**Hand-over note after the customer visit**

The customer is a specialist robot maker that sells through dealers to small packing and food firms. It wants a six-axis collaborative robot arm with a two-finger gripper, to work beside people at packing tables. Volume is 4,000 a year.

**What it must do**
- Carry 5 kg, tool included, with the centre of gravity up to 100 mm ahead of the tool face. Reach 850 mm from the base axis.
- With its gripper, pick packs up to 90 mm wide and 2 kg.
- Turn every axis at 180°/s, a full turn each way.
- Repeat within 0.1 mm, and feel contact forces at the tool.
- When power fails, stop and hold. From rest, the tool face may sink by 20 mm at most. A fitter must be able to free any axis by hand without power.

**Limits**
- 25 kg complete, so that one fitter can lift it.
- A standing area of 170 × 170 mm, cable outlet apart.
- IP54, and ISO 10218-1 for safety.

**What it must fit**
- The maker's control box: 48 V DC, 12 A at most, about 200 W in usual work, with an RS-485 bus.
- Stands with four M8 and two 8 mm dowels on a 132 mm circle, and tables with M6 slot nuts in slots 30 mm apart.
- Tools to ISO 9409-1-50-4-M6. The gripper takes 24 V at 0.6 A.

Dealers do the repairs. They want to change a joint or a board with hand tools, from a small stock of spares.

This is a premium product. Buyers pay for reliability, but the price is compared with rivals, so money should go where it shows in service.

The maker has its own assembly, electronics test and machining. Within reach are foundries, forges, moulders for plastic and rubber, press and sheet-metal shops, extruders, welders, platers, board makers and the usual bearing and drive suppliers.

**Design reasoning**

## What a stretched arm has to hold

**1. Load cases.** The links are 425 and 392 mm, together 817 mm. From wrist 1's axis, the load's centre lies at most √(99.7² + 199.6²) = 223 mm away. The shoulder therefore holds 5 kg × 9.81 × 1.04 m = 51 Nm of payload, plus about 60 Nm for the arm itself (an estimate: 14 kg, centred near the elbow).

| Axis | Holds, Nm | Joint gives, lasting / peak | Gear bears, average / repeated |
|---|---|---|---|
| Base | acceleration only | 120 / 150 | 140 / 204 |
| Shoulder | about 110 | 120 / 150 | 140 / 204 |
| Elbow | about 50 | 120 / 150 | 140 / 204 |
| Wrist 1 | about 13 | 14 / 28 | 14 / 36 |
| Wrist 2 | about 10 | 14 / 28 | 14 / 36 |
| Wrist 3 | acceleration only | 14 / 28 | 14 / 36 |

**2. Links side by side.** With both links in one plane, the tubes meet when the elbow folds. I step the forearm 131 mm aside, so the Ø86 and Ø75 tubes pass with 50 mm between them.

## Six axes from two joints

**3. Two sizes, three of each.** One size throughout would be simplest for spares. But a large gear and motor weigh 1.55 kg more than a small set. Three of them at 0.82 m add 37 Nm, and the shoulder would need about 147 Nm against 120. A third size for the elbow would save mass, but dealers would stock another family of parts. The elbow takes the large joint.

**4. Strain wave gears, 101:1.** A planetary gear with 3 arcminutes of play moves the load 0.9 mm at 1.04 m, nine times the allowance. The bought gear units, sizes 25 and 14, include crossed-roller output bearings.

**5. Frameless motors.** 180°/s asks for 30 × 101 = 3,030 rpm. The large motor gives (1.6 − 0.08 seal drag) × 101 × 0.8 = 123 Nm, and the small one (0.21 − 0.03) × 101 × 0.8 = 14.5 Nm. At 0.13 Nm/A they make about 42 V at full speed, which fits under 48 V.

**6. An encoder on each side of the gear.** A motor encoder alone misses the gear's wind-up. A tube through the motor shaft brings the output angle to a 19-bit encoder at the rear. One count is 12 µrad, or 0.012 mm at full stretch.

## Holding without power

**7. A pin and a slipping star.** A spring-applied disc brake needs a coil that overcomes its whole clamping force. Here a small spring lifts a pin into a six-armed star on the motor shaft, and a solenoid holds it clear on 0.9 W. The star slips at 1.7 or 0.31 Nm, so it holds about 170 or 31 Nm at the joint and limits the shock. The price is free travel of up to 60°/101 = 0.6° per joint. With the cap off, a finger on the solenoid's tail frees the axis.

## Wires that turn with the arm

**8. Through the middle, without slip rings.** Two turns of total travel can be taken as twist, which saves six sets of wearing contacts. The cable tubes are bored Ø14 and Ø9, with plastic bushes at their mouths. Each trunk is tied on both sides of its axis, so no twist reaches a plug. Power wires are AWG20, two to a pole, as far as the elbow. Beyond a 5 A fuse there they are single AWG22.

**9. The gripper plugs in at the tool.** A lead along the outside winds up when the wrists turn fully. An M8 socket on the tool housing supplies 24 V at 0.6 A, and the short gripper cable crosses no axis. Three straps on the arm remain for tools that need an outside lead.

## Seams that dealers can open

**10. Collar, spigot and radial screws.** Axial screws that a fitter can reach from outside would need flanges wider than the arm. Ten radial screws and an alignment screw lie under a rubber band instead. When a brake stops a moving joint, the gear's losses raise the torque to 1.7 × 101 / 0.8 = about 215 Nm, or 39 Nm at the wrists. Each M4 of a large turning seam then takes 215 Nm / (53 mm × 10) = 406 N, and each M3 116 N. When power fails, the shorted motor's torque comes on top. At turning seams the band's lip presses a PTFE ring against the housing.

**11. Stiff tubes.** The upper tube, Ø86 with a 6 mm wall, bends by 0.26 mrad under 100 Nm over its 217 mm. It flares to Ø108 at both ends. Turned in one piece it would lose about 2 kg as chips, so it gets bonded and pinned cuffs. The forearm flares at one end only and is turned in one piece. That still costs about 2.4 kg of chips, no less than the upper tube would, so the bonded joints it saves must be costed against them.

**12. Force sensing at the tool.** A six-axis sensor joins the tool housing to the ISO flange, and only a soft O-ring and the gripper's cable bridge the gap beside it.

## Making

- Joint housings, 24,000 a year: die-cast A380 with 1° draft, seats for gear, stator and bearing carrier turned.
- Foot and elbow bend: gravity die-cast A356. The bend's curved hollow needs a sand core. The groove for the foot's gasket is milled.
- Tubes, cuffs, output flanges, carriers, cable tubes and tool end: turned 6061-T6, anodised apart from the cable tubes. Mounting plate: milled.
- Motor shafts, brake pins and guides: 42CrMo4, turned, hardened and ground.
- Brake stars (420), friction rings (430) and meander plates (304): stamped.
- Caps: moulded PC-ABS. Bands: compression-moulded NBR. Gaskets: die-cut foam.
- Slide rings and bearing spacers: parted off PTFE and steel tube. Brake pin springs: coiled. Circuit boards: FR4.
- Bought: gears, motors, bearings, seals, encoders, solenoids, force sensor, gripper, connectors and fasteners.

## Assembly and service

1. Press the seal into the housing and bond in the stator. Lead the shaft, with rotor, carrier and rear bearing, in from the rear on a mandrel against the magnets' pull.
2. Fit the gear from the front, then its retaining ring, front bearing and output flange.
3. Stack brake, drive board and output encoder from the rear, and test the joint on the bench.
4. Build upward from the foot, threading the finished trunks as each joint goes on. Close each seam with its screws and band.
5. Plug in, fit the caps, calibrate and mount the gripper.

A drive board is reached under its cap, below the output encoder, and the tool board by opening the last seam. A joint comes off after its bands, seam screws, plugs and cable ties.

## Check against the brief

| Target | Verdict |
|---|---|
| 5 kg, 100 mm ahead | Not shown: 110 of 120 Nm and 13 of 14 Nm leave under a tenth, on estimated masses and without acceleration. Both must be worked out over a working cycle from the model's masses; if the shoulder fails, a stronger motor can use the gear's full 140 Nm; if wrist 1 fails, it needs a larger gear and motor. The wrist gear has little reserve; loads further out need derating |
| 850 mm reach | Met: about 900 mm with the fingertips on the table |
| Packs 90 mm, 2 kg | Met for width: 110 mm. Grip: 2 × 40 N needs friction of 0.25 at rest; fast moves to be tested |
| 180°/s | To be tested under load: full speed already uses 42 of the 48 V, so the drop in windings and wires must first be shown to fit the other 6 V. And 576 W cannot feed all axes at full torque and speed, so the control box plans the moves within its limit |
| Full turn each way | Missed at the elbow, where the wrist meets the upper arm beyond about 160°, and at the shoulder, where the upper arm would strike a table, or the elbow a tall stand. With the gripper pointing toward the forearm's side, wrists 1 and 2 are blocked too. There are no hard stops, so limits in the controller prevent all of these. The customer must say whether part turns will do there |
| 0.1 mm repeatability | To be tested |
| Sink of 20 mm | Missed by estimate: 17 mm by geometry, with shoulder, elbow and wrist 1 added, plus the fall while the pins rise, plus up to 0.6° × 110 / (170 − 110) = 1.1° of slip at the shoulder, or 18 mm, if neither the gear's losses nor the shorted motors help. Holding is met: 170 against 110 Nm at the shoulder, 31 against 13 Nm at wrist 1. Stopping from full speed stays open until the large stars are stronger |
| Free by hand | Met, with the cap off. A freed shoulder drops under 110 Nm, so the manual tells the fitter to support the arm first |
| 25 kg | Met: 22.2 kg with gripper and plate |
| 170 mm square | Met: plate 152 mm |
| IP54 | To be tested. Bare metal would let water in between foot and plate, so a 2 mm foam gasket, squeezed to 1.3 mm, lies in a groove of the foot. It passes inside the four screws, as their holes are open to water |
| ISO 10218-1 | To be tested; two processors per joint can each drop the brake |
| Contact force | Sensor fitted; thresholds to be tested. It can't feel a hand caught between the links, so the controller also stops the arm when a joint's motor current or gear wind-up shows contact, at thresholds that are to be tested too |
| 48 V, 12 A, 200 W | Met for voltage, current (by the control box's limit), RS-485 bus and the gripper's 24 V at 0.6 A; average power to be tested |
| Stands, tables, tools | Met: 132 mm circle, screws on a 120 mm square, ISO face |
| Hand tools, few spares | Met: hexagon keys open the seams, and the joints share two families of parts, though in four different housings |
| Price | Not costed; to be done, and compared with rivals, before release |

Two further weak spots need life tests. If all the twist gathers in a cable tube, the power wires may exceed their usual limit by about a tenth; more and thinner wires to a pole must be checked for current and for room in the tube. A large brake star caught at full speed comes close to yield by estimate. The large stars need stronger arms. Thicker sheet adds as much inertia as strength, so the arms' width and roots must still be worked out against the star's own inertia. More arms would lessen the sink, but at 3,030 rpm one already passes the pin every 3.3 ms. Instead the drive boards short the motors when power fails, so that the joints fall slowly and slip little: a capacitor keeps the lower switches of each motor's bridge on for a second. Free travel takes 17 mm of the sink. The short's torque must first be worked out from the windings' resistance and inductance; tests must then show that the rest stays within 3 mm, and that gear and seams bear the short's torque at full speed on top of the brake's. In an emergency stop a large gear bears 369 Nm and a small one 70 Nm. Beside the brake's 215 or 39 Nm that leaves 154 or 31 Nm for the short, which is only 154 × 0.8 / 101 = 1.2 Nm or 0.25 Nm at the motor.

The model that follows doesn't have the stronger stars yet. It can't be released before they are settled, the loads on shoulder and wrist 1 are worked out, the sink, the short and the contact stop have passed their tests, and the customer has answered on the part turns.

design.py (build123d, millimetres) builds the pieces and their assembly, and ends with product, the parts list, where each made piece names the folder of its shop programs. Part 1 of 4:

FILE: design.py
"""Six-axis collaborative arm, 5 kg payload and 850 mm reach, with a two-finger gripper.

A joint is drawn in its own frame: the origin lies where its axis meets the axis of its side port,
+z points to the cap, -z to the output and +x out of the port. Three large and three small joints share their pieces.
"""

import math
from functools import cache
from types import SimpleNamespace as Sizes

from build123d import *


# ---------------------------------------------------------------- axes
SHOULDER_HEIGHT = 162.5
UPPER_ARM = 425
FOREARM = 392.2
WRIST_1_OFFSET = 133.3
WRIST_2_OFFSET = 99.7
TOOL_OFFSET = 99.6
SHOULDER_STEP = 138  # the upper tube lies so far beside axis 1
ELBOW_STEP = 131  # and the forearm steps back by so much
WRIST_STEP = WRIST_1_OFFSET - SHOULDER_STEP + ELBOW_STEP
AXES = ("base", "shoulder", "elbow", "wrist 1", "wrist 2", "wrist 3")
POSE = (34, -40.5, 36, 4, 24, 0)
TRAVEL = 360
SPEED = 180
PAYLOAD = 5
RATIO = 101  # 200 teeth on the fixed flexspline, 202 in the output ring

# ---------------------------------------------------------------- fits and threads
SLIP = 0.02  # on the radius of a pilot
BEARING_FIT = 0.004  # on the radius of a journal, k5
BEARING_PLAY = 0.012  # on the radius, where a bearing's outer ring floats or a wave generator slides on
PRESS = 0.01  # on the radius of a pressed bush
DOWEL_SLOT = 0.6  # where a pilot centres a piece, the dowel that clocks it has so much room along the radius
GLUE = 0.05  # bond line
LEAD = 0.5  # lead-in chamfer
BREAK = 0.3  # the same on small or thin pieces
DRAFT = math.tan(math.radians(1))
CAST_STOCK = 0.6
PITCH = {2: 0.4, 2.5: 0.45, 3: 0.5, 4: 0.7, 6: 1, 8: 1.25, 16: 1.5}
CLEARANCE = {2: 2.4, 2.5: 2.7, 3: 3.4, 4: 4.5, 6: 6.6, 8: 8.5}
CAP_HEAD = {2: 3.8, 2.5: 4.5, 3: 5.5, 4: 7, 6: 10, 8: 13}  # ISO 4762
HEX_KEY = {2: 1.5, 2.5: 2, 3: 2.5, 4: 3, 6: 5, 8: 6}
SUNK_HEAD = 2.24  # ISO 10642, times the thread
# All screws and spacers but those of the caps go in with thread locker

# ---------------------------------------------------------------- seams
# A collar slips over a spigot and takes ten radial screws and an alignment screw, all under a rubber band.
# A seam's frame lies on the collar's shoulder, with +z toward the collar's end.
LARGE_SEAM = Sizes(r=58, collar=56.5, spigot=53, width=12, row=5.6, screw=4, screw_length=10, grip=7, slide=1.5)
ARM_SEAM = Sizes(r=54, collar=52.5, spigot=49, width=11, row=5.6, screw=4, screw_length=10, grip=7, slide=0)
ELBOW_SEAM = Sizes(r=46, collar=44.5, spigot=41, width=11, row=5.6, screw=4, screw_length=10, grip=7, slide=0)
SMALL_SEAM = Sizes(r=38.5, collar=37, spigot=33.5, width=8.5, row=4.25, screw=3, screw_length=8, grip=5, slide=1)
SEAM_GAP = 0.5
SEAM_PLAY = 0.04  # on the radius of a spigot, about H8/f7
SEAM_SCREWS = [side * angle for side in (1, -1) for angle in range(30, 180, 30)]
SEAM_KEY = 180
SEAM_KEY_D, SEAM_KEY_LENGTH = 3, 8
SEAM_SINK = 0.15  # the heads lie under the collar's face
# A band (50 Shore A) is stretched onto its collar. A slanted lip on each edge folds in by the squeeze: one seals on the shoulder,
# and the other presses the slide ring on the housing with about 30 N (large) or 20 N (small)
BAND = Sizes(thick=2.3, stretch=0.8, squeeze=0.5, lip=2, lip_thick=0.9, lean=1, tip=0.3, bevel=0.6)
SLIDE_PLAY = 0.1

# ---------------------------------------------------------------- joints; all radii, heights along z
# Torques in N m: the motor's, less 0.08 (large) or 0.03 (small) for the seals, times the ratio, at 80% efficiency, and no more than the gear bears.
# The high-torque gears bear an average of 140 (size 25) or 14 (size 14), repeated peaks of 204 or 36, and 369 or 70 in an emergency stop.
# Both motors are wound for 0.13 N m an ampere, so they make 42 V at the 3030 rpm of full speed.
# The large motor's lasting 1.6 N m ask 15.7 kPa of its air gap, 51 across and 25 long.
LARGE = Sizes(
    name="Large", seam=LARGE_SEAM, r=58, wall=3, front=-63, rim=36, slant=21.5,
    cap_top=63.5, cap_wall=2.5, cap_draft=2, cap_round=9, post_circle=47, posts=(35, 140, 220, 325), cap_ribs=(),
    gear_face=-34, bulkhead=6, gear_r=55, brim=3.3, gear_grip=24, gear_circle=51,  # strain wave gear, size 25
    gear_screw=4, gear_screw_length=30, gear_screws=12, gear_clock=15,
    spline_face=-69, spline_r=42.5, spline_width=10, spline_circle=38.5, flange_screw_length=25,
    cup_r=30.6, cup_wall=0.5, race_r=43.5, race_depth=3.5,
    stator_r=38, stator_bore=26, stack=25, winding=3.5, coils=18, coil_start=5.5, rotor_bore=18,
    bearing="6805", journal=12.5, bearing_r=18.5, bearing_width=7, ring_r=14.4,
    wave_seat=14, seal_seat=16, motor_seal_r=21, track=12, flange_seal_r=16, flange_seal_width=4, seal_lead=1.25,
    wave_ring=Sizes(groove=13.3, thick=1.5, width=3.2, land=2.3),  # the wave generator's spiral ring, in a DIN 471 groove
    shaft_bore=9.5, brake_seat=12, groove=11.45, clip=1.2, star=2, star_root=6, pin_circle=32, guide_r=5, guide_collar=6,
    tube_r=9, tube_bore=7, tube_clock=45, encoder_r=19.5, hub_r=22,
    brim_ring=Sizes(bore=90, cord=1.5), spline_ring=Sizes(bore=66, cord=1.5),  # the O-rings in the gear's two faces
    strip=0.4, preload_free=2.5, brake_springs=2, brake_strip=0.4, brake_free=2.7, brake_fitted=1.8,  # wave springs
    top_post=14, flat=43, meanders=4, meander_web=4.8,
    bus_amps=12, wire="AWG20 PTFE flex", wires_a_pole=2, motor_amps=12, motor_wire="AWG16 PTFE flex",
    rated=120, peak=150)
SMALL = Sizes(
    name="Small", seam=SMALL_SEAM, r=38.5, wall=2.7, front=-45, rim=24.5, slant=21.5,
    cap_top=57, cap_wall=2, cap_draft=3, cap_round=9, post_circle=30, posts=(60, 180, 300), cap_ribs=(170, 190),
    gear_face=-24.5, bulkhead=5, gear_r=35, brim=2.4, gear_grip=16.5, gear_circle=32,  # strain wave gear, size 14
    gear_screw=3, gear_screw_length=22, gear_screws=8, gear_clock=0,
    spline_face=-48, spline_r=25, spline_width=6, spline_circle=22, flange_screw_length=16,
    cup_r=17.7, cup_wall=0.4, race_r=26.5, race_depth=2.5,
    stator_r=25, stator_bore=15, stack=13, winding=4, coils=12, coil_start=6.5, rotor_bore=11,
    bearing="6803", journal=8.5, bearing_r=13, bearing_width=5, ring_r=9.95,
    wave_seat=9.5, seal_seat=11, motor_seal_r=14, track=8, flange_seal_r=12, flange_seal_width=3, seal_lead=1,
    wave_ring=Sizes(groove=9, thick=1.2, width=1.9, land=1.5),  # the wave generator's spiral ring, in a DIN 471 groove
    shaft_bore=6.5, brake_seat=8, groove=7.6, clip=1, star=1.5, star_root=3, pin_circle=21, guide_r=3.25, guide_collar=4,
    tube_r=6, tube_bore=4.5, tube_clock=0, encoder_r=14, hub_r=16,
    brim_ring=Sizes(bore=55, cord=1), spline_ring=Sizes(bore=38, cord=0.6),  # the O-rings in the gear's two faces
    strip=0.3, preload_free=2.1, brake_springs=1, brake_strip=0.25, brake_free=2.3, brake_fitted=1.6,  # wave springs
    top_post=11, flat=27, meanders=3, meander_web=3,
    bus_amps=5, wire="AWG22 PTFE flex", wires_a_pole=1, motor_amps=1.6, motor_wire="AWG22 PTFE flex",
    rated=14, peak=28)

# The sockets (x, y, angle) of a board: J1 and J3 take power and bus from the cable tube, J2 and J4 from the port; J5 feeds the motor or the tool,
# J6 the brake, J7 reads the output encoder or the force sensor, and J8 is the fused outlet for the wrists
LARGE.sockets = {"J1": (-23.5, 27, 90), "J2": (-23.5, -27, 90), "J3": (-22.5, 16, 0), "J4": (-22.5, -16, 0), "J5": (36, 0, 270), "J6": (-34, -17, 0),
                 "J7": (18, 27, 0), "J8": (-34, 17, 0)}
SMALL.sockets = {"J1": (-20, 11, 0), "J2": (-20, -11, 0), "J3": (-13.5, 18.3, 0), "J4": (-13.5, -18.3, 180), "J5": (23, 0, 270), "J6": (16.5, -19, 180),
                 "J7": (23.5, 13, 270)}
WRIST_FUSE = SMALL.bus_amps
BUS_VOLTS = 48

SEAL_WIDTH = 4
SEAL_RAMP = math.tan(math.radians(25))  # the cones that open the seals' lips
SHAFT_NOSE = 1.2  # beyond the flange seal
TUBE_FLANGE = Sizes(thick=3, wall=2, screw=2, screw_length=5, edge=2.2)  # the cable tube's, and the hub's end wall that it is screwed to
PRELOAD = 1.2  # fitted height of the front bearing's wave spring
BORE_CLIP = Sizes(thick=1, groove=0.5, width=1.6, boss=2.5, nose=4)
WAVE_RING = Sizes(play=0.1, room=0.5)  # in its groove, and round it when it is spread
SPACER = Sizes(play=0.05, wall=1.2)  # between the rear bearing and the brake's lower retaining ring
WAVES = 3
O_RING = Sizes(depth=0.78, width=1.35)  # a groove, in cords
KEY = Sizes(side=3, length=8, depth=1.8)  # DIN 6885, under the wave generator
# The brake's springs press two dry linings on the star with 155 N (large) or 40 N (small). At a friction of 0.4 it slips at 1.7 or 0.31 N m;
# the shim is picked at the joint's test to set that within a tenth. The joint then holds 170 or 31 N m, and with the gear's losses stops with 215 or 39, to which a shorted motor adds.
FRICTION = Sizes(thick=0.8, lining=0.5, shim=0.8, width=3.5, flat=0.7, play=0.1)
STAR_ARMS, STAR_TIP = 6, 3
PIN = Sizes(shank=2.5, head=4, head_height=2, neck=1.5, neck_length=6, lift=3, short=0.5)
GUIDE = Sizes(neck=3.25, neck_height=2.5, collar=1, sink=0.5, play=0.1)  # the pin's bush
PIN_SPRING = Sizes(wire=0.45, outer=7.7, coils=3, free=8, fitted=3.5)  # 0.55 N with the brake set, 1.65 N released
# The solenoid pulls in on the full 48 V for 50 ms (1.5 N, hot 1 N), and holds at a duty of a sixth (0.9 W; 4.5 N, hot 2.8 N).
SOLENOID = Sizes(depth=10, width=13, height=20, foot=3, yoke=1, core=2.5, rod=1, tail=1.5, screws=4.6, ohms=72)
POST = Sizes(af=5.5, thread=3, stud=6, long_stud=10, socket=7, lower=16, middle=10)
BOARD = 1.6
# The motor's code disc has two tracks, of 32 and 31 pole pairs, for an off-axis nonius reader with poles 1.5 wide.
MOTOR_CODE = Sizes(r=17.25, height=4, disc=1.2, reader_r=13.5, reader=5, reader_height=0.9, gap=0.4)
READER = Sizes(gap=0.5, output=3, bush=2, race=0.5, wall=1.7)  # the output encoder's head, on a ball bearing of its own
CODE_RING = Sizes(disc=1.5, hub=2.5, output=4.5, screw=2, screw_length=3, screw_z=1.4, screw_angle=108, flat=0.25, shoulder=0.25)
TUBE_BUSH = Sizes(wall=0.4, length=4, lip=2.5, flare=1.5)
MEANDER = Sizes(sheet=0.8, angle=95, spread=22, rim=2.5, eye=3.4)
GASKET_SHEET, GASKET = 3, 2  # closed-cell foam, free and squeezed
BEAD = Sizes(out=1.8, height=1.8, edge=0.8, play=0.3, slant=23.5, step=0.5, step_height=4)  # its skirt laps over the housing, and runs out at the port
CAP_NOTCH = 3.6
CAP_RIB = Sizes(width=2.4, height=0.9)

for j in (LARGE, SMALL):  # the stack of each joint, from the gear to the cap
    j.flange_face = j.front - j.seam.width
    j.front_bearing = j.spline_face - j.bearing_width
    j.flange_seal = j.front_bearing - PRELOAD - j.flange_seal_width
    j.shaft_nose = j.flange_seal - SHAFT_NOSE
    j.tube_seat = j.shaft_nose - LEAD - TUBE_FLANGE.thick
    j.tube_flange = j.flange_seal_r - 1
    j.encoder_seat = j.tube_r - CODE_RING.shoulder
    j.hub_end = j.tube_seat - TUBE_FLANGE.wall
    j.floor = j.gear_face + j.bulkhead
    j.stack_start = j.gear_face + j.coil_start + j.winding
    j.rear_bearing = j.stack_start + j.stack + j.winding + 1
    j.carrier_face = j.rear_bearing + (j.bearing_width + 1) / 2
    j.carrier_top = j.rear_bearing + j.bearing_width + 2
    j.carrier_r = j.post_circle + 3.5
    j.pin_head = j.carrier_top - GUIDE.sink + PIN_SPRING.fitted
    j.star_z = j.pin_head + PIN.lift
    j.star_r = j.pin_circle - PIN.neck - 0.7
    j.linings = (j.star_z - FRICTION.lining, j.star_z + j.star)
    j.friction_rings = (j.linings[0] - FRICTION.thick, j.linings[1] + FRICTION.lining)
    j.springs = [j.friction_rings[0] - j.brake_fitted - k * j.brake_strip for k in reversed(range(j.brake_springs))]  # nested
    j.shim = j.springs[0] - FRICTION.shim
    j.clips = (j.shim - j.clip, j.friction_rings[1] + FRICTION.thick)
    j.shaft_flats = j.clips[0] + LEAD
    j.spacer = j.rear_bearing + j.bearing_width
    j.wave_groove = j.spline_face + j.wave_ring.land
    j.wave_start = j.wave_groove + j.wave_ring.thick + WAVE_RING.play
    j.wave_end = j.spline_face + 2 * j.spline_width
    j.key = (j.wave_start + j.wave_end) / 2
    j.board = j.carrier_top + POST.lower
    j.motor_ring = j.board - MOTOR_CODE.reader_height - MOTOR_CODE.gap - MOTOR_CODE.height
    j.shaft_end = j.motor_ring + MOTOR_CODE.height - MOTOR_CODE.disc
    j.plate = j.board + BOARD + POST.middle
    j.output_ring = j.plate - READER.output - READER.gap - CODE_RING.output
    j.tube_top = j.plate + READER.bush + LEAD
    j.cap_seat = j.plate + MEANDER.sheet + j.top_post

# The side port of each housing: its seam, the neck's radius, the shoulder's distance from the axis, the blend.
BASE_PORT = Sizes(seam=LARGE_SEAM, r=57.5, shoulder=SHOULDER_STEP + LARGE.flange_face, blend=4.5)
ARM_PORT = Sizes(seam=ARM_SEAM, r=54, shoulder=70, blend=8)
WRIST_PORT = Sizes(seam=SMALL_SEAM, r=38, shoulder=WRIST_2_OFFSET + SMALL.flange_face, blend=6)
LONG_PORT = Sizes(seam=SMALL_SEAM, r=38, shoulder=WRIST_STEP + SMALL.flange_face, blend=6)
RIB, POST_BOSS, WEB = 2.4, 3, 3.5
SLEEVE_WALL = 2.5
LEAD_NOTCH = 10  # the motor's leads pass the carrier here

# ---------------------------------------------------------------- plate and foot
PLATE = Sizes(side=152, thick=12, corner=10, screws=120, screw=6, screw_length=16, bore=11, bore_depth=6)
TABLE_TOP = PLATE.screw_length - PLATE.thick + PLATE.bore_depth  # the screws reach so far into the table and its slot nuts
FOOT = Sizes(r=75, skirt=30, cone=80, wall=5, pad=10, circle=66, screw=8, scoop=9.5,
             dowel=8, dowel_hole=8.04, dowel_slot=9, dowel_depth=9, gland=16, gland_z=14, gland_face=74, gland_spot=22,
             earth=4, earth_depth=9, earth_r=60, earth_z=22, lug=0.8, stock=1.1)
FOOT.shoulder = SHOULDER_HEIGHT + LARGE.flange_face
BASE_CABLE = 9.3
GLAND = Sizes(thread=8, af=19, nut=5, tip=6, sleeve=55)
FOOT_SCREWS = (45, 135, 225, 315)
FOOT_DOWELS = (90, 270)
FOOT_BOSSES = (0, 200, 70)  # for the earth wire, the cable's screen and the first trunk's tie anchor
ANCHOR = Sizes(thick=2.5, width=9, reach=10, bar=3, slot=5)
FOOT_GASKET = Sizes(r=74, width=2.5, sheet=2, depth=1.3, bay=9, bend=3)  # closed-cell foam in a groove; a bay leaves each screw outside

# ---------------------------------------------------------------- tubes and elbow bend
UPPER_TUBE = Sizes(r=43, wall=6)
FOREARM_TUBE = Sizes(r=37.5, wall=3.5, land=6, flare=16, crest=12, throat=36)
TUBE_SKIM = 0.5  # the upper tube's ends are bored out for their cuffs
LAP, LAP_WALL = 24, 5
LAP_PINS, LAP_PIN = (8, 16), 3
LAP_HOLE = Sizes(d=3.2, depth=3)  # a spring pin grips the tube, and the cuff's blind hole leaves it room for the drill jigs' scatter
UPPER_CUFF = Sizes(seam=ARM_SEAM, tube=UPPER_TUBE, land=5, flare=18, pin=8)
UPPER_CUFF.length = ARM_SEAM.width + UPPER_CUFF.land + UPPER_CUFF.flare
UPPER_CUFF.seat = UPPER_TUBE.r - UPPER_TUBE.wall + TUBE_SKIM
BEND = Sizes(top=ELBOW_STEP + LARGE.flange_face, shoulder=60, wall=4.5, stock=1.1)
BEND.end_wall = LARGE_SEAM.r - LARGE_SEAM.spigot + BEND.stock
# Round sections of the bend, each through a point (x, z) of its throat and one of its back.
BEND_ROWS = [((56.5, 53.5), (-50, 20)), ((55.5, 50.5), (-25, -12)), ((56.5, 47.5), (15, -36))]
UPPER_TUBE.length = UPPER_ARM - 2 * (ARM_PORT.shoulder + UPPER_CUFF.length)
FOREARM_TUBE.length = FOREARM - BEND.shoulder - WRIST_PORT.shoulder

# ---------------------------------------------------------------- tool end; z = 0 on the tool face, +z toward the tool
TOOL = Sizes(r=38, shoulder=-TOOL_OFFSET - SMALL.flange_face, nose=-6.5,
             skirt=32, ledge=-25, ledge_r=26, floor=-22.5, board_r=32.5, board_circle=29.2, board_screw=2.5, board_thread=5, seat_corner=0.4,
             socket_z=-39.5, socket_angle=-50, socket_face=37.4, socket_spot=11, socket=8, socket_pitch=1)
TOOL.sockets = {"J1": (-3, -12, 180), "J3": (-10, 10, 270), "J5": (21, -9, 90), "J7": (0, 26, 0)}
TOOL_TIE = Sizes(x=-16, hole=3, pitch=6)  # a bridge in the board for a cable tie
PEGS = Sizes(hole=1.7, pitch=2.5, ahead=2.54)  # of the lying Nano-Fit socket J1
TOOL_BOARD_SCREWS = (0, 120, 240)
LEDGE_RELIEF = Sizes(circle=27, width=10, depth=1, start=15, sweep=90)  # between the screws it keeps the ledge off the board's vias
SENSOR = Sizes(r=28, back=-18.5, front=-10.5, gap=0.7, hub=16, pilot=4, pilot_length=2.5, circle=20.5, hub_circle=10.5,
               screw=4, hub_thread=7, lead=(0, -17), lead_hole=8)
SENSOR_DOWEL = Sizes(d=4, length=8, depth=4, circle=12, angles=(0, 180))  # they carry the last axis's torque
TOOL_SEAL = Sizes(bore=61.5, cord=1.5, z=-8.5)  # soft, so that it passes next to no force round the sensor
ISO_FACE = Sizes(r=31.5, recess=15.75, recess_depth=6.2, circle=25, screw=6, dowel=6, dowel_depth=6.7)  # ISO 9409-1-50-4-M6
TOOL_HOLES = Sizes(thread=9.5, core=11, floor=1.5)  # blind, for screws that enter 8: no screw reaches the sensor, and no water the inside
ISO_FACE.back = -TOOL_HOLES.core - TOOL_HOLES.floor
SENSOR.rim = ISO_FACE.back - SENSOR.gap
SENSOR.relief = SENSOR.hub + SENSOR.gap
TOOL_LINE = Sizes(z=-33.5, width=0.5, depth=0.3)  # the seam line round the tool housing
SOCKET_NOSE = Sizes(r=5, collar=2, top=7)
TOOL_PLUG = Sizes(r=5, nut=(2.5, 7), flutes=24, flute=0.5, knee=12, top=17, tail=18)  # M8, eight pins, angled
SQUARE = (45, 135, 225, 315)

# ---------------------------------------------------------------- gripper, in the tool's frame; its fingers open along y
CHANGER = Sizes(r=35.5, height=13.6, floor=4, socket=17, seam=3.5, screw=3, screw_angle=40, screw_z=8.5, button=30, button_height=2.5)
BRACKET = Sizes(r=37.5, top=31, inside=29.5, tilt=54, ear=15, boss=8, screw=9)
HAND = Sizes(back=33, arch=4, half=27, neck=112, head=32, tip=154, thick=30, cover=3, bevel=2.5, slot=20.4, slot_start=117, nose=9, screw=5.6)
HAND_SCREWS = [(-19, 47), (19, 47), (-9, 117), (9, 117), (0, 142)]
HAND_PINS = [(-10, 142), (10, 142)]
LINK = Sizes(length=55, width=5, thick=20, eye=4.5, sector=7.5, pin=2, fork=12.4, fork_depth=15, inner=(8, 146), outer=(20, 126))
HAND_CABLE = 6
PLUG = Sizes(z=7, thread=6, nut=5.5, knee=50, body=6.5, tail=22)  # M8, eight pins, angled
CLIP = Sizes(back=-15, width=12, eye=43, eye_z=-8)
STRAP = Sizes(thick=1.2, width=20, narrow=14, elbow_width=10, elbow_angle=90, upper_arm=UPPER_ARM / 2, forearm=178, tool=-25, tool_angle=175, tool_lay=25)
GUARD = Sizes(length=34, outer=(13.4, 1.5), facing=(18, 0.8))  # width and thickness, on a link's outer side and on the side that faces the other link
FINGER = Sizes(thick=12, eye=4, blade=2.5, length=34, pad=5, pad_start=9, angle=22, shut=-3, open=71)


# ================================================================ sketches and holes that many pieces use
def polar(r, angle, z=0):
    return Vector(r * math.cos(math.radians(angle)), r * math.sin(math.radians(angle)), z)


def half_section(*corners):
    """The half section of a round piece. A corner is (r, z), or (r, z, "C", chamfer), or (r, z, "R", radius)."""
    with BuildSketch(Plane.XZ) as section:
        with BuildLine():
            Polyline(*[corner[:2] for corner in corners], close=True)
        make_face()
        for r, z, kind, size in (corner for corner in corners if len(corner) > 2):
            vertex = section.vertices().sort_by_distance((r, z, 0))[0]
            chamfer(vertex, size) if kind == "C" else fillet(vertex, size)
    return section.sketch


def corners_of(builder):
    """The vertices at which the outlines in a sketch builder have a kink."""
    outlines = [wire.order_edges() for wire in builder.face().wires()]
    kinks = [b @ 0 for edges in outlines for a, b in zip(edges, [*edges[1:], edges[0]]) if (a % 1).get_angle(b % 0) > 10]
    return [builder.vertices().sort_by_distance(kink)[0] for kink in kinks]


def turned(*corners):
    with BuildPart() as body:
        revolve(half_section(*corners), Axis.Z)
    return body.part


def ring(inner, outer, low, high):
    return turned((inner, low), (outer, low), (outer, high), (inner, high))


def drilled(d, depth):
    """A drilled hole with its point, from z = 0 down."""
    return turned((0, 1), (d / 2, 1), (d / 2, -depth), (0, -depth - 0.3 * d))


def tapped(size, depth):
    """A blind thread from z = 0 down; the core hole goes two pitches further."""
    core, end = (size - PITCH[size]) / 2, -depth - 2 * PITCH[size]
    return turned((0, 1), (size / 2, 1), (size / 2, -depth), (core, -depth), (core, end), (0, end - 0.6 * core))


def countersunk(size, depth):
    """A clearance hole for an ISO 10642 screw whose head is level with z = 0."""
    hole, head = CLEARANCE[size] / 2, SUNK_HEAD * size / 2
    return turned((0, LEAD), (head + LEAD, LEAD), (hole, hole - head), (hole, -depth), (0, -depth))


def dowel_slot(d, length):
    """From z = 0 up; close across y, and long along x."""
    with BuildPart() as slot:
        with BuildSketch():
            SlotCenterToCenter(DOWEL_SLOT, d + 2 * BEARING_PLAY)
        extrude(amount=length)
    return slot.part


def on_circle(r, angles, z=0):
    return [Pos(polar(r, angle, z)) * Rot(0, 0, angle) for angle in angles]


def radial(r, angles, z):
    """Places on a cylinder, with +z pointing outward."""
    return [place * Rot(0, 90, 0) for place in on_circle(r, angles, z)]


FLIP = Rot(180, 0, 0)
PORT = Location(Plane((0, 0, 0), x_dir=(0, 0, 1), z_dir=(1, 0, 0)))  # from a joint's frame to its port's, and back
STANDING = (Align.CENTER, Align.CENTER, Align.MIN)


def from_below(places):
    return [place * FLIP for place in places]


def gear_angles(j):
    return [j.gear_clock + 360 * k / j.gear_screws for k in range(j.gear_screws)]


def port_seam(port):
    return PORT * Pos(0, 0, port.shoulder)


def collar(seam):
    end = seam.width - SEAM_GAP
    return turned((0, 0), (seam.collar, 0), (seam.collar, end, "C", BREAK), (0, end))


def collar_cuts(seam):
    """The bore and the radial holes of a collar."""
    end = seam.width - SEAM_GAP
    with BuildPart() as cuts:
        revolve(half_section((0, -LEAD), (seam.spigot, -LEAD), (seam.spigot, end - BREAK), (seam.spigot + BREAK, end), (0, end)), Axis.Z)
        with Locations(radial(seam.collar - SEAM_SINK, SEAM_SCREWS, seam.row)):
            add(countersunk(seam.screw, seam.grip))
        with Locations(radial(seam.collar, [SEAM_KEY], seam.row)):
            add(drilled(SEAM_KEY_D + 0.1, seam.grip))
    return cuts.part


def spigot_depth(seam, blind):
    return seam.screw_length - (seam.collar - seam.spigot) + 1.3 if blind else seam.grip + 2


def spigot_holes(seam, blind=False):
    """The radial threads of a spigot."""
    with BuildPart() as holes:
        with Locations(radial(seam.spigot, SEAM_SCREWS, seam.row)):
            add(tapped(seam.screw, spigot_depth(seam, blind)))
        with Locations(radial(seam.spigot, [SEAM_KEY], seam.row)):
            add(tapped(SEAM_KEY_D, spigot_depth(seam, blind)))
    return holes.part


# ================================================================ housings
def rim_plane(j, above=0):
    """The slanted face on which the cap sits; it is highest at the port."""
    return Plane(Location((0, 0, j.rim), (0, -j.slant, 0))).offset(above)


def housing_skin(j, port):
    with BuildPart() as skin:
        with Locations((0, 0, j.front)):
            Cylinder(j.r, j.cap_top - j.front + port.blend, rotation=(0, 0, 180), align=STANDING)
        with Locations(Plane.YZ):
            Cylinder(port.r, port.shoulder, rotation=(0, 0, -90), align=STANDING)
        fillet(skin.edges().filter_by(GeomType.BSPLINE), port.blend)
        split(bisect_by=rim_plane(j), keep=Keep.BOTTOM)
    return skin.part


def barrel_inside(j, z):
    """The radius of the cored barrel."""
    return j.r - j.wall - DRAFT * (j.r - z)


def motor_room(j):
    """What the rear core leaves: the stator's sleeve, tied to the barrel by a rib at each post."""
    top, web = j.carrier_face + CAST_STOCK, j.gear_face + WEB
    taper = DRAFT * (top - web)
    sleeve, cored = j.stator_r + SLEEVE_WALL, j.stator_r - CAST_STOCK
    eye, ledge = j.motor_seal_r + SLEEVE_WALL, j.gear_circle - j.gear_screw / 2 - 1.2
    moat = [(sleeve + taper, web, "R", 1), (ledge - 0.5, web, "R", 1), (ledge, j.floor)] if ledge > sleeve + 4 else [(sleeve + taper, j.floor, "R", 1)]
    with BuildPart() as room:
        revolve(half_section((0, j.floor), (eye, j.floor), (eye + 2, web, "R", 1), (cored - taper, web, "R", 1), (cored, top), (sleeve, top), *moat,
                             (barrel_inside(j, j.floor), j.floor, "R", 0.5), (barrel_inside(j, j.cap_top), j.cap_top), (0, j.cap_top)), Axis.Z)
        with BuildSketch(Plane.XY.offset(web)):
            with Locations(on_circle((j.stator_r + j.r) / 2, j.posts)):
                Rectangle(j.r - j.stator_r, RIB + 2 * taper)
        extrude(amount=top - web - 2, taper=1, mode=Mode.SUBTRACT)
        with Locations(on_circle(j.post_circle, j.posts, web)):
            Cone(POST_BOSS + taper, POST_BOSS, top - web, align=STANDING, mode=Mode.SUBTRACT)
    return room.part


def port_room(j, port):
    """What the port's core leaves. It opens the barrel behind the bulkhead, and the wires pass there."""
    end = port.shoulder + port.seam.width + CAST_STOCK
    mouth = port.seam.spigot - CAST_STOCK
    with BuildPart() as room:
        with Locations(PORT * Rot(0, 0, 180)):
            Cone(mouth - DRAFT * end, mouth, end, align=STANDING)
        add(turned((0, j.front), (j.r, j.front), (j.r, j.floor - 2), (barrel_inside(j, j.floor) - 1, j.floor + 0.1),
                   (barrel_inside(j, j.cap_top) - 0.5, j.cap_top), (0, j.cap_top)), rotation=(0, 0, 180), mode=Mode.SUBTRACT)
    return room.part


def housing(j, port):
    seal_end = j.gear_face + SEAL_WIDTH
    with BuildPart() as body:
        add(housing_skin(j, port))
        with Locations(port_seam(port)):
            add(collar(port.seam))
        add(motor_room(j), mode=Mode.SUBTRACT)
        add(port_room(j, port), mode=Mode.SUBTRACT)
        with Locations(port_seam(port)):
            add(collar_cuts(port.seam), mode=Mode.SUBTRACT)
        # seats of gear unit and shaft seal
        revolve(half_section((0, j.front), (j.gear_r + LEAD, j.front), (j.gear_r, j.front + LEAD), (j.gear_r, j.gear_face),
                             (j.motor_seal_r, j.gear_face, "C", LEAD), (j.motor_seal_r, seal_end), (j.seal_seat + 1, seal_end),
                             (j.seal_seat + 1, j.floor), (0, j.floor)), Axis.Z, mode=Mode.SUBTRACT)
        # seats of stator and bearing carrier
        revolve(half_section((0, j.stack_start), (j.stator_r, j.stack_start), (j.stator_r, j.carrier_face, "C", LEAD),
                             (j.carrier_r + LEAD, j.carrier_face), (j.carrier_r + LEAD, j.carrier_top), (0, j.carrier_top)), Axis.Z, mode=Mode.SUBTRACT)
        with Locations([place * FLIP for place in on_circle(j.gear_circle, gear_angles(j), j.gear_face)]):
            add(tapped(j.gear_screw, j.bulkhead + 1.5), mode=Mode.SUBTRACT)
        with Locations(on_circle(j.post_circle, j.posts, j.carrier_face)):
            add(tapped(POST.thread, POST.socket), mode=Mode.SUBTRACT)
    return body.part


def make_base_housing():
    return housing(LARGE, BASE_PORT)


def make_arm_housing():
    return housing(LARGE, ARM_PORT)


def make_wrist_housing():
    return housing(SMALL, WRIST_PORT)


def make_long_wrist_housing():
    return housing(SMALL, LONG_PORT)


# ================================================================ caps and their gaskets
def cap_radius(j, z):
    lowest = j.rim - j.r * math.tan(math.radians(j.slant))
    return j.r + 0.5 - (z - lowest) * math.tan(math.radians(j.cap_draft))


def cap_dome(j, inset):
    """The cap's outside, or with an inset of one wall its inside, with the notches for the screws."""
    top, floor = j.cap_top - inset, j.cap_seat + j.cap_wall - inset
    with BuildPart() as dome:
        revolve(half_section((0, 0), (cap_radius(j, 0) - inset, 0), (cap_radius(j, top) - inset, top, "R", j.cap_round - inset), (0, top)), Axis.Z)
        with BuildSketch(Plane.XY.offset(floor)):
            with Locations(on_circle(j.post_circle + 10, j.posts)):
                SlotCenterToCenter(20, 2 * (CAP_NOTCH + inset))
        extrude(amount=top - floor + 1, taper=-2, mode=Mode.SUBTRACT)
        split(bisect_by=rim_plane(j, GASKET), keep=Keep.TOP)
    return dome.part


def skirt_plane(j):
    """The cap's lower edge."""
    rise = math.tan(math.radians(BEAD.slant)) - math.tan(math.radians(j.slant))
    return Plane(Location((0, 0, j.rim + BEAD.play - j.r * rise), (0, -BEAD.slant, 0)))


def rim_cone(j, r):
    """A cone with draft that meets the slanted rim at the radius r all round."""
    shift = r * DRAFT * math.tan(math.radians(j.slant))
    return Pos(shift, 0) * turned((0, 0), (r + DRAFT * j.rim, 0), (r - DRAFT * j.r, j.rim + j.r), (0, j.rim + j.r))


def cap_rib(j, angle):
    """It stands on the bead, and runs out into the dome's round."""
    half, top = CAP_RIB.width / 2, j.cap_top - j.cap_round
    with BuildPart() as rib:
        with Locations(on_circle(cap_radius(j, 0) + CAP_RIB.height - half, [angle])[0] * Rot(0, -j.cap_draft, 180)):
            add(turned((0, 0), (half, 0), (half, top, "R", half - 0.1), (0, top)))
        split(bisect_by=rim_plane(j, GASKET + BEAD.height / 2), keep=Keep.TOP)
    return rib.part


def cap_outside(j):
    """The dome, with a step and a bead round its rim; on the wrists two ribs run down its long side."""
    with BuildPart() as outside:
        add(rim_cone(j, j.r + BEAD.out))
        split(bisect_by=rim_plane(j, GASKET + BEAD.height), keep=Keep.BOTTOM)
        fillet(outside.edges().filter_by(GeomType.ELLIPSE), BEAD.edge)
        split(bisect_by=skirt_plane(j), keep=Keep.TOP)
        with BuildPart():
            top = j.cap_top - BEAD.step
            revolve(half_section((0, 0), (cap_radius(j, 0) + BEAD.step, 0), (cap_radius(j, top) + BEAD.step, top, "R", j.cap_round), (0, top)), Axis.Z)
            split(bisect_by=rim_plane(j, GASKET + BEAD.height + BEAD.step_height), keep=Keep.BOTTOM)
            split(bisect_by=rim_plane(j, GASKET + BEAD.height / 2), keep=Keep.TOP)
            split(bisect_by=Plane.XY.offset(j.cap_seat), keep=Keep.BOTTOM)
        add(cap_dome(j, 0))
        for angle in j.cap_ribs:
            add(cap_rib(j, angle))
    return outside.part


def cap_inside(j):
    """The hollow, and the recess in which the gasket sticks and the housing's rim centres the cap."""
    with BuildPart() as inside:
        add(rim_cone(j, j.r + BEAD.play))
        split(bisect_by=rim_plane(j, GASKET), keep=Keep.BOTTOM)
        split(bisect_by=skirt_plane(j).offset(-1), keep=Keep.TOP)
        add(cap_dome(j, j.cap_wall))
    return inside.part


def cap(j):
    with BuildPart() as body:
        add(cap_outside(j))
        add(cap_inside(j), mode=Mode.SUBTRACT)
        with Locations(on_circle(j.post_circle, j.posts, j.cap_seat)):
            Cylinder(CLEARANCE[POST.thread] / 2, j.cap_wall, align=STANDING, mode=Mode.SUBTRACT)
    return body.part


def make_large_cap():
    return cap(LARGE)


def make_small_cap():
    return cap(SMALL)


def gasket(j):
    """Flat and oval, as the slanted rim is, with an adhesive back that holds it in the cap; drawn as cut, before the cap squeezes it."""
    stretch = 1 / math.cos(math.radians(j.slant))
    inner = j.r - GASKET_SHEET
    with BuildPart() as body:
        with BuildSketch():
            Ellipse(j.r * stretch, j.r)
            Ellipse(inner * stretch, inner, mode=Mode.SUBTRACT)
        extrude(amount=GASKET_SHEET)
    return body.part


def make_large_gasket():
    return gasket(LARGE)


def make_small_gasket():
    return gasket(SMALL)


# ================================================================ bands and slide rings
def band_width(seam):
    return seam.width - seam.slide


def band_bore(seam):
    return seam.collar - BAND.stretch


def band(seam):
    """Drawn as moulded, smaller than the collar onto which it is stretched, and with its lips wider than its place."""
    inner, outer = band_bore(seam), band_bore(seam) + BAND.thick
    root, tip = BAND.lip - BAND.squeeze, outer - BAND.lean
    heel = (tip - BAND.lip_thick + BAND.lean * BAND.bevel / BAND.lip, BAND.bevel - BAND.squeeze)
    edge = [(inner, root), (outer - BAND.lip_thick, root, "R", 0.5), heel, (tip - BAND.tip, -BAND.squeeze), (tip, -BAND.squeeze), (outer, root)]
    with BuildPart() as body:
        revolve(half_section(*edge, *[(r, band_width(seam) - z, *corner) for r, z, *corner in reversed(edge)]), Axis.Z)
    return body.part


def make_large_band():
    return band(LARGE_SEAM)


def make_arm_band():
    return band(ARM_SEAM)


def make_elbow_band():
    return band(ELBOW_SEAM)


def make_small_band():
    return band(SMALL_SEAM)


def slide_ring(seam):
    with BuildPart() as body:
        with BuildSketch():
            Circle(seam.r)
            Circle(seam.collar + SLIDE_PLAY, mode=Mode.SUBTRACT)
        extrude(amount=seam.slide)
    return body.part


def make_large_slide_ring():
    return slide_ring(LARGE_SEAM)


def make_small_slide_ring():
    return slide_ring(SMALL_SEAM)


# ================================================================ the made pieces inside a joint
def tube_screws(j, z, clock=0):
    return from_below(on_circle(j.tube_flange - TUBE_FLANGE.edge, [angle + clock for angle in SQUARE], z))


def output_flange(j):
    """Centred on the gear's output ring; it carries a seal, the cable tube, and the shaft's front bearing, which floats on a spring."""
    spigot, stop = j.seam.spigot - SEAM_PLAY, j.front - SEAM_GAP
    seat, spring_seat = j.bearing_r + BEARING_PLAY, j.front_bearing - PRELOAD
    with BuildPart() as body:
        revolve(half_section(
            (j.tube_r, j.hub_end), (j.hub_r - 3, j.hub_end, "R", 1), (j.hub_r, j.flange_face), (spigot, j.flange_face, "C", LEAD),
            (spigot, stop), (j.gear_r - BREAK, stop), (j.gear_r - BREAK, stop + 1), (j.spline_r + SLIP, stop + 1, "C", LEAD),
            (j.spline_r + SLIP, j.spline_face), (seat, j.spline_face, "C", BREAK), (seat, spring_seat),
            (j.flange_seal_r, spring_seat, "C", BREAK), (j.flange_seal_r, j.flange_seal), (j.tube_flange, j.flange_seal, "C", BREAK),
            (j.tube_flange, j.tube_seat), (j.tube_r, j.tube_seat)), Axis.Z)
        with Locations(tube_screws(j, j.hub_end, j.tube_clock)):
            add(countersunk(TUBE_FLANGE.screw, TUBE_FLANGE.wall), mode=Mode.SUBTRACT)
        with Locations(on_circle(j.spline_circle, gear_angles(j), j.spline_face)):
            Hole(CLEARANCE[j.gear_screw] / 2)
        with Locations((0, 0, j.flange_face)):
            add(spigot_holes(j.seam, blind=True), mode=Mode.SUBTRACT)
    return body.part


def make_large_output_flange():
    return output_flange(LARGE)


def make_small_output_flange():
    return output_flange(SMALL)


def motor_shaft(j):
    """From the front: seal and bearing, wave generator, seal, rotor, bearing, brake stack and encoder ring.

    A cone leads each seal's lip onto its track. The front track is smaller than the journal, so the bearing passes it without touching.
    """
    journal, wave, rotor = j.journal + BEARING_FIT, j.wave_seat - BEARING_PLAY, j.rotor_bore - SLIP
    stack_end, journal_end, ramp = j.stack_start + j.stack, j.clips[0] - 1.5, j.seal_lead / SEAL_RAMP
    with BuildPart() as body:
        revolve(half_section(
            (j.shaft_bore, j.shaft_nose), (j.track - j.seal_lead, j.shaft_nose), (j.track, j.shaft_nose + ramp), (j.track, j.front_bearing - 0.8),
            (journal, j.front_bearing), (journal, j.spline_face), (wave, j.spline_face, "C", BREAK), (wave, j.wave_end),
            (j.seal_seat - j.seal_lead, j.wave_end), (j.seal_seat, j.wave_end + ramp), (j.seal_seat, j.stack_start - 2, "R", 0.5), (rotor + 1, j.stack_start - 2),
            (rotor + 1, j.stack_start), (rotor, j.stack_start), (rotor, stack_end, "C", LEAD), (j.wave_seat, stack_end, "R", 0.5),
            (j.wave_seat, j.rear_bearing), (journal, j.rear_bearing), (journal, journal_end), (j.brake_seat, journal_end + 1),
            (j.brake_seat, j.shaft_end, "C", BREAK), (j.shaft_bore, j.shaft_end)), Axis.Z)
        for z in clip_grooves(j):  # DIN 471
            add(ring(j.groove, j.journal, z, z + j.clip + 0.1), mode=Mode.SUBTRACT)
        add(ring(j.wave_ring.groove, j.wave_seat, j.wave_groove, j.wave_start), mode=Mode.SUBTRACT)  # DIN 471
        with Locations(on_circle(j.brake_seat, (0, 180), j.shaft_flats)):  # two flats drive the friction rings
            Box(2 * FRICTION.flat, 2 * j.brake_seat, j.shaft_end - j.shaft_flats, align=STANDING, mode=Mode.SUBTRACT)
        with Locations(key_seat(j)):
            add(make_key(), mode=Mode.SUBTRACT)
    return body.part


def key_seat(j):
    return radial(j.wave_seat - KEY.depth, [0], j.key)[0]


def clip_grooves(j):
    """The spring presses each ring against the outer flank of its groove."""
    return j.clips[0], j.clips[1] - 0.1


def make_large_motor_shaft():
    return motor_shaft(LARGE)


def make_small_motor_shaft():
    return motor_shaft(SMALL)


def bearing_spacer(j):
    """Through it the brake's lower retaining ring holds the shaft in the rear bearing, against the gear's thrust."""
    bore = j.journal + SPACER.play
    with BuildPart() as body:
        Cylinder(bore + SPACER.wall, j.clips[0] - j.spacer, align=STANDING)
        Hole(bore)
    return body.part


def make_large_bearing_spacer():
    return bearing_spacer(LARGE)


def make_small_bearing_spacer():
    return bearing_spacer(SMALL)


def cable_tube(j):
    """It keeps the wires off the motor shaft and brings the output's angle to the rear, where a flat clocks the encoder.

    Its flange is centred in the hub and screwed flat on the hub's end wall; the encoder's balls steady its rear end.
    """
    pilot, back, rear = j.tube_flange - BEARING_PLAY, j.tube_seat + TUBE_FLANGE.thick, j.encoder_seat - SLIP
    with BuildPart() as body:
        revolve(half_section((j.tube_bore, j.tube_seat, "C", BREAK), (pilot, j.tube_seat, "C", BREAK), (pilot, back), (j.tube_r, back, "R", LEAD),
                             (j.tube_r, j.output_ring), (rear, j.output_ring), (rear, j.tube_top, "C", BREAK), (j.tube_bore, j.tube_top, "C", BREAK)), Axis.Z)
        with Locations(tube_screws(j, j.tube_seat)):
            Hole(TUBE_FLANGE.screw / 2, TUBE_FLANGE.thick)
        with Locations(Pos(0, 0, j.output_ring) * ring_screw(j, 0)):
            Box(CODE_RING.screw + LEAD, 2 * j.tube_r, CODE_RING.hub, align=STANDING, mode=Mode.SUBTRACT)
    return body.part


def make_large_cable_tube():
    return cable_tube(LARGE)


def make_small_cable_tube():
    return cable_tube(SMALL)


def carrier(j):
    """It closes the stator's sleeve, locates the shaft by its rear bearing and holds the brake pin's guide."""
    pilot, lip = j.stator_r - SLIP, j.rear_bearing + j.bearing_width
    nose, boss = j.rear_bearing - BORE_CLIP.nose, j.bearing_r + BORE_CLIP.boss
    with BuildPart() as body:
        revolve(half_section((j.bearing_r, nose, "C", BREAK), (boss, nose), (boss, j.rear_bearing), (pilot, j.rear_bearing, "C", LEAD), (pilot, j.carrier_face),
                             (j.carrier_r, j.carrier_face, "C", BREAK), (j.carrier_r, j.carrier_top, "C", BREAK), (j.ring_r + 1, j.carrier_top),
                             (j.ring_r + 1, lip), (j.bearing_r, lip)), Axis.Z)
        add(ring(j.journal, j.bearing_r + BORE_CLIP.groove, j.rear_bearing - BORE_CLIP.thick - 0.1, j.rear_bearing), mode=Mode.SUBTRACT)
        split(bisect_by=Plane.YZ.offset(j.flat), keep=Keep.BOTTOM)
        with BuildSketch(Plane.XY.offset(j.rear_bearing)):
            with Locations((j.flat, 0)):
                SlotCenterToCenter(2 * (j.flat - motor_leads(j).X), LEAD_NOTCH)
        extrude(amount=j.carrier_top - j.rear_bearing, mode=Mode.SUBTRACT)
        with Locations(on_circle(j.post_circle, j.posts, j.carrier_top)):
            Hole(CLEARANCE[POST.thread] / 2)
        with Locations(brake_spot(j, j.carrier_top)):
            CounterBoreHole(j.guide_r, j.guide_collar + GUIDE.play, GUIDE.collar)
    return body.part


def motor_leads(j):
    """Where the leads come out of the winding."""
    return Vector(j.stator_r - 4, 0, j.rear_bearing - 1)


def make_large_carrier():
    return carrier(LARGE)


def make_small_carrier():
    return carrier(SMALL)


def brake_star(j):
    hub, half = j.brake_seat + FRICTION.width + 0.5, STAR_TIP / 2
    with BuildPart() as body:
        with BuildSketch() as outline:
            Circle(hub)
            with PolarLocations(0, STAR_ARMS, 180 / STAR_ARMS):
                Polygon((0, -hub / 3), (j.star_r, -half), (j.star_r, half), (0, hub / 3), align=None)
            fillet([corner for corner in corners_of(outline) if Vector(corner).length < j.star_r], j.star_root)
            fillet(corners_of(outline), 1)
            Circle(j.brake_seat + FRICTION.play, mode=Mode.SUBTRACT)
        extrude(amount=j.star)
    return body.part


def make_large_brake_star():
    return brake_star(LARGE)


def make_small_brake_star():
    return brake_star(SMALL)


def friction_ring(j):
    with BuildPart() as body:
        with BuildSketch() as hole:
            Circle(j.brake_seat + FRICTION.play)
            Rectangle(2 * (j.brake_seat - FRICTION.flat + FRICTION.play), 3 * j.brake_seat, mode=Mode.INTERSECT)
            fillet(corners_of(hole), 1)
        Cylinder(j.brake_seat + FRICTION.width, FRICTION.thick, align=STANDING)
        extrude(amount=FRICTION.thick, mode=Mode.SUBTRACT)
    return body.part


def make_large_friction_ring():
    return friction_ring(LARGE)


def make_small_friction_ring():
    return friction_ring(SMALL)

def brake_pin(j):
    """z = 0 under its head. The spring lifts the head into the star's path; the solenoid pushes on the neck."""
    foot, top = j.rear_bearing + PIN.short - j.pin_head, PIN.head_height + PIN.neck_length
    with BuildPart() as body:
        revolve(half_section((0, foot), (PIN.shank - SLIP, foot, "C", BREAK), (PIN.shank - SLIP, 0), (PIN.head, 0), (PIN.head, PIN.head_height, "C", BREAK),
                             (PIN.neck, PIN.head_height, "R", 0.4), (PIN.neck, top, "C", BREAK), (0, top)), Axis.Z)
    return body.part


def make_large_brake_pin():
    return brake_pin(LARGE)


def make_small_brake_pin():
    return brake_pin(SMALL)


def brake_guide(j):
    """A hardened bush that spreads the star's blow over the carrier's whole thickness; z = 0 on the carrier. The spring stands on its sunk collar."""
    foot, seat = j.rear_bearing - j.carrier_top, j.guide_r + PRESS
    with BuildPart() as body:
        revolve(half_section((PIN.shank, foot), (seat, foot, "C", BREAK), (seat, -GUIDE.collar), (j.guide_collar, -GUIDE.collar), (j.guide_collar, -GUIDE.sink),
                             (GUIDE.neck, -GUIDE.sink), (GUIDE.neck, GUIDE.neck_height, "C", BREAK), (PIN.shank, GUIDE.neck_height)), Axis.Z)
    return body.part


def make_large_brake_guide():
    return brake_guide(LARGE)


def make_small_brake_guide():
    return brake_guide(SMALL)


def make_brake_pin_spring():
    with BuildPart() as body:
        Cylinder(PIN_SPRING.outer / 2, PIN_SPRING.fitted, align=STANDING)
        Hole(PIN_SPRING.outer / 2 - PIN_SPRING.wire)
    return body.part


def reader_screws(j, z=0):
    return on_circle((j.encoder_r + j.tube_r + READER.wall) / 2 - 0.2, (90, 270), z)


def sector(inner, outer, start, end):
    with BuildSketch() as shape:
        with BuildLine():
            for r in (inner, outer):
                ThreePointArc(polar(r, start), polar(r, (start + end) / 2), polar(r, end))
            for angle in (start, end):
                Line(polar(inner, angle), polar(outer, angle))
        make_face()
    return shape.sketch


def meander_plate(j):
    """Two broad meanders give along the axis, so that the output encoder rides on the cable tube; they hold its head with over 400 N m a radian."""
    hub, rim, web = j.encoder_r - 0.5, j.post_circle - MEANDER.rim, j.meander_web
    step = (rim - hub + web) / (j.meanders + 1)
    with BuildPart() as body:
        with BuildSketch() as outline:
            Circle(hub)
            add(sector(rim, j.post_circle + MEANDER.rim, j.posts[0], j.posts[-1]))
            with Locations(on_circle(j.post_circle, j.posts)):
                Circle(MEANDER.eye)
            for side in (1, -1):
                middle = MEANDER.angle * side
                for k in range(j.meanders + 1):
                    r = hub + k * step
                    if k:
                        add(sector(r - web, r, middle - MEANDER.spread, middle + MEANDER.spread))
                    way = side * (-1) ** (j.meanders - k)
                    edge = middle + way * MEANDER.spread
                    add(sector(r - web, r + step, *sorted((edge, edge - way * math.degrees(web / r)))))
            fillet(corners_of(outline), 0.5)
            Circle(j.tube_r + READER.wall + 0.1, mode=Mode.SUBTRACT)
            with Locations(on_circle(j.post_circle, j.posts)):
                Circle(CLEARANCE[POST.thread] / 2, mode=Mode.SUBTRACT)
            with Locations(reader_screws(j)):
                Circle(CLEARANCE[2] / 2, mode=Mode.SUBTRACT)
        extrude(amount=MEANDER.sheet)
    return body.part


def make_large_meander_plate():
    return meander_plate(LARGE)


def make_small_meander_plate():
    return meander_plate(SMALL)


def brake_spot(j, z=0):
    return Pos(-j.pin_circle, 0, z)


def solenoid_screws(j, z=0):
    return [brake_spot(j, z) * Pos(0, side * SOLENOID.screws) for side in (1, -1)]


def drive_board(j):
    with BuildPart() as body:
        with BuildSketch():
            Circle(j.carrier_r + 0.5)
            split(bisect_by=Plane.YZ.offset(j.flat), keep=Keep.BOTTOM)
            Circle(j.tube_r + 0.6, mode=Mode.SUBTRACT)
        extrude(amount=BOARD)
        with Locations(on_circle(j.post_circle, j.posts)):
            Hole(POST.thread / 2 + 0.1)
        with Locations(brake_spot(j)):
            Hole(SOLENOID.rod + 0.5)
        with Locations(solenoid_screws(j)):
            Hole(1.1)
    return body.part


def make_large_drive_board():
    return drive_board(LARGE)


def make_small_drive_board():
    return drive_board(SMALL)


# ================================================================ the bought pieces inside a joint
def make_o_ring(size):
    """Drawn round, before it is squeezed."""
    with BuildPart() as body:
        Torus((size.bore + size.cord) / 2, size.cord / 2)
    return body.part


def face_groove(size, face):
    depth = O_RING.depth * size.cord
    return ring(size.bore / 2, size.bore / 2 + O_RING.width * size.cord, face - depth, face + depth)


def make_flexspline(j):
    """Hat type: a thin cup with its teeth at the open end, and a brim that the gear screws clamp."""
    cup, teeth = j.cup_r + j.cup_wall, j.cup_r + 2 * j.cup_wall
    mouth, teeth_end, web = j.spline_face + 0.7, j.spline_face + j.spline_width, j.gear_face - 1
    with BuildPart() as body:
        revolve(half_section((j.cup_r, mouth), (teeth, mouth), (teeth, teeth_end), (cup, teeth_end + 1), (cup, web - j.cup_wall),
                             (j.race_r, web - j.cup_wall), (j.race_r, j.gear_face - j.brim), (j.gear_r - SLIP, j.gear_face - j.brim),
                             (j.gear_r - SLIP, j.gear_face, "C", LEAD), (j.race_r, j.gear_face), (j.race_r, web), (j.cup_r, web)), Axis.Z)
        add(face_groove(j.brim_ring, j.gear_face), mode=Mode.SUBTRACT)
        with Locations(on_circle(j.gear_circle, gear_angles(j), j.gear_face)):
            Hole(CLEARANCE[j.gear_screw] / 2)
    return body.part


def make_circular_spline(j):
    """The output ring; its teeth are not drawn"""
    bore, top = j.cup_r + 2 * j.cup_wall + 0.1, j.spline_face + j.spline_width
    with BuildPart() as body:
        revolve(half_section((bore, j.spline_face), (j.spline_r, j.spline_face, "C", LEAD), (j.spline_r, top), (bore, top)), Axis.Z)
        add(face_groove(j.spline_ring, j.spline_face), mode=Mode.SUBTRACT)
        with Locations(on_circle(j.spline_circle, gear_angles(j), top)):
            Hole(CLEARANCE[j.gear_screw] / 2)
    return body.part


def make_wave_generator(j):
    """An oval cam on a keyed hub, inside its thin ball bearing. It slides on, and a spiral ring in its recess holds it against the shaft's shoulder."""
    face, top = j.spline_face + 1, j.spline_face + j.spline_width
    with BuildPart() as body:
        add(ring(j.wave_seat, j.cup_r - 0.1, face, top))
        with BuildSketch(Plane.XY.offset(top)):
            Circle(j.cup_r - 1.2)
            Ellipse(0.8 * j.cup_r, 0.76 * j.cup_r, mode=Mode.SUBTRACT)
        extrude(amount=-1, mode=Mode.SUBTRACT)
        add(ring(j.wave_seat, j.wave_seat + 2.5, top, j.wave_end))
        add(ring(j.wave_seat, j.wave_seat + j.wave_ring.width + WAVE_RING.room, face, j.wave_start), mode=Mode.SUBTRACT)
        with Locations(key_seat(j)):
            Box(2 * j.spline_width, KEY.side, KEY.side + 0.2, align=STANDING, mode=Mode.SUBTRACT)
    return body.part


def make_key():
    with BuildPart() as body:
        with BuildSketch():
            SlotOverall(KEY.length, KEY.side)
        extrude(amount=KEY.side)
    return body.part


def raceway(j, gap):
    """The V of the crossed rollers, from the output side to the brim."""
    middle, r = j.gear_face - (j.gear_grip + j.brim) / 2, j.race_r + gap
    return (r, middle - j.race_depth), (r + j.race_depth, middle), (r, middle + j.race_depth)


def make_roller_outer_ring(j):
    low, high = j.gear_face - j.gear_grip, j.gear_face - j.brim
    with BuildPart() as body:
        revolve(half_section((j.race_r + 0.1, low), *raceway(j, 0.1), (j.race_r + 0.1, high), (j.gear_r - SLIP, high), (j.gear_r - SLIP, low)), Axis.Z)
        with Locations(on_circle(j.gear_circle, gear_angles(j), high)):
            Hole(CLEARANCE[j.gear_screw] / 2)
    return body.part


def make_roller_inner_ring(j):
    """With its rollers."""
    low, high, bore = j.spline_face + j.spline_width, j.gear_face - j.brim - 1, j.cup_r + 1.5
    with BuildPart() as body:
        revolve(half_section((bore, low), (j.race_r, low), *raceway(j, 0), (j.race_r, high), (bore, high)), Axis.Z)
        with Locations(on_circle(j.spline_circle, gear_angles(j), low)):
            Cylinder(j.gear_screw / 2, j.spline_width + 1, align=STANDING, mode=Mode.SUBTRACT)
    return body.part


def make_stator(j):
    """The laminated stack, with its coils standing out at both ends."""
    inner, outer, half = j.stator_bore + 1, j.stator_r - 2, 180 / j.coils - 2
    with BuildPart() as body:
        add(ring(j.stator_bore, j.stator_r - GLUE, j.stack_start, j.stack_start + j.stack))
        with BuildSketch(Plane.XY.offset(j.stack_start - j.winding)):
            with PolarLocations(0, j.coils):
                add(sector(inner, outer, -half, half))
        extrude(amount=j.stack + 2 * j.winding)
    return body.part


def make_rotor(j):
    with BuildPart() as body:
        add(ring(j.rotor_bore, j.stator_bore - 0.5, j.stack_start, j.stack_start + j.stack))
    return body.part


def ball_row(j, gap):
    r, middle = j.ring_r + gap, j.bearing_width / 2
    return (r, 0), (r, middle - 1), (r + 1, middle), (r, middle + 1), (r, j.bearing_width)


def make_bearing_inner(j):
    with BuildPart() as body:
        revolve(half_section((j.journal, 0, "C", BREAK), *ball_row(j, 0), (j.journal, j.bearing_width, "C", BREAK)), Axis.Z)
    return body.part


def make_bearing_outer(j):
    with BuildPart() as body:
        revolve(half_section((j.bearing_r, 0, "C", BREAK), *ball_row(j, 0.1), (j.bearing_r, j.bearing_width, "C", BREAK)), Axis.Z)
    return body.part


def make_shaft_seal(shaft, outer, width):
    """Its back lies on z = 0, and its lip faces the grease. It is sold with oversize on rim and lip, and drawn as fitted."""
    with BuildPart() as body:
        revolve(half_section((shaft + 0.6, 0), (outer, 0, "C", BREAK), (outer, width), (outer - 0.9, width), (outer - 0.9, 1), (shaft + 1.2, 1),
                             (shaft + 0.8, width - 0.5), (shaft, width - 0.5), (shaft, width - 1.2)), Axis.Z)
    return body.part


def wave_washer(inner, outer, height, strip):
    """A waved strip at its fitted height, drawn a tenth into what it presses on each side."""
    middle = (height - strip) / 2
    with BuildPart() as body:
        with BuildLine(mode=Mode.PRIVATE):
            edges = [Spline([polar(r, angle, middle + (middle + 0.1) * math.cos(math.radians(WAVES * angle))) for angle in range(0, 360, 15)], periodic=True)
                     for r in (inner, outer)]
        extrude(Face.make_surface_from_curves(*edges), amount=strip, dir=(0, 0, 1))
    return body.part


def make_preload_spring(j):
    return wave_washer(j.ring_r + 1, j.bearing_r - 0.15, PRELOAD, j.strip)


def make_brake_wave_spring(j):
    return wave_washer(j.brake_seat + FRICTION.play, j.brake_seat + FRICTION.width, j.brake_fitted, j.brake_strip)


def make_brake_washer(j, thick):
    """A lining or the shim."""
    return ring(j.brake_seat + FRICTION.play, j.brake_seat + FRICTION.width, 0, thick)


def make_bore_clip(j):
    outer = j.bearing_r + BORE_CLIP.groove
    with BuildPart() as body:
        extrude(sector(outer - BORE_CLIP.width, outer, 15, 345), amount=BORE_CLIP.thick, dir=(0, 0, 1))
    return body.part


def make_gear_retaining_ring(j):
    """A spiral retaining ring, which has no lugs; its two turns are drawn as one split ring"""
    with BuildPart() as body:
        extrude(sector(j.wave_ring.groove, j.wave_ring.groove + j.wave_ring.width, 10, 350), amount=j.wave_ring.thick, dir=(0, 0, 1))
    return body.part


def make_retaining_ring(j):
    """DIN 471."""
    with BuildPart() as body:
        with BuildSketch():
            with Locations((-0.4, 0)):
                Circle(j.brake_seat + 1.6)
            with Locations((j.brake_seat + 1.2, 0)):
                RectangleRounded(4, 9, 1.2)
            Circle(j.groove, mode=Mode.SUBTRACT)
            with Locations((j.brake_seat, 0)):
                Rectangle(8, 2, mode=Mode.SUBTRACT)
            with Locations((j.brake_seat + 1.4, 2.7), (j.brake_seat + 1.4, -2.7)):
                Circle(0.85, mode=Mode.SUBTRACT)
        extrude(amount=j.clip)
    return body.part


def motor_ring_screw(j, out):
    """A place on the axis of the motor ring's set screw, which bears on a flat of the shaft."""
    return radial(j.brake_seat - FRICTION.flat + out, [0], CODE_RING.screw_z)[0]
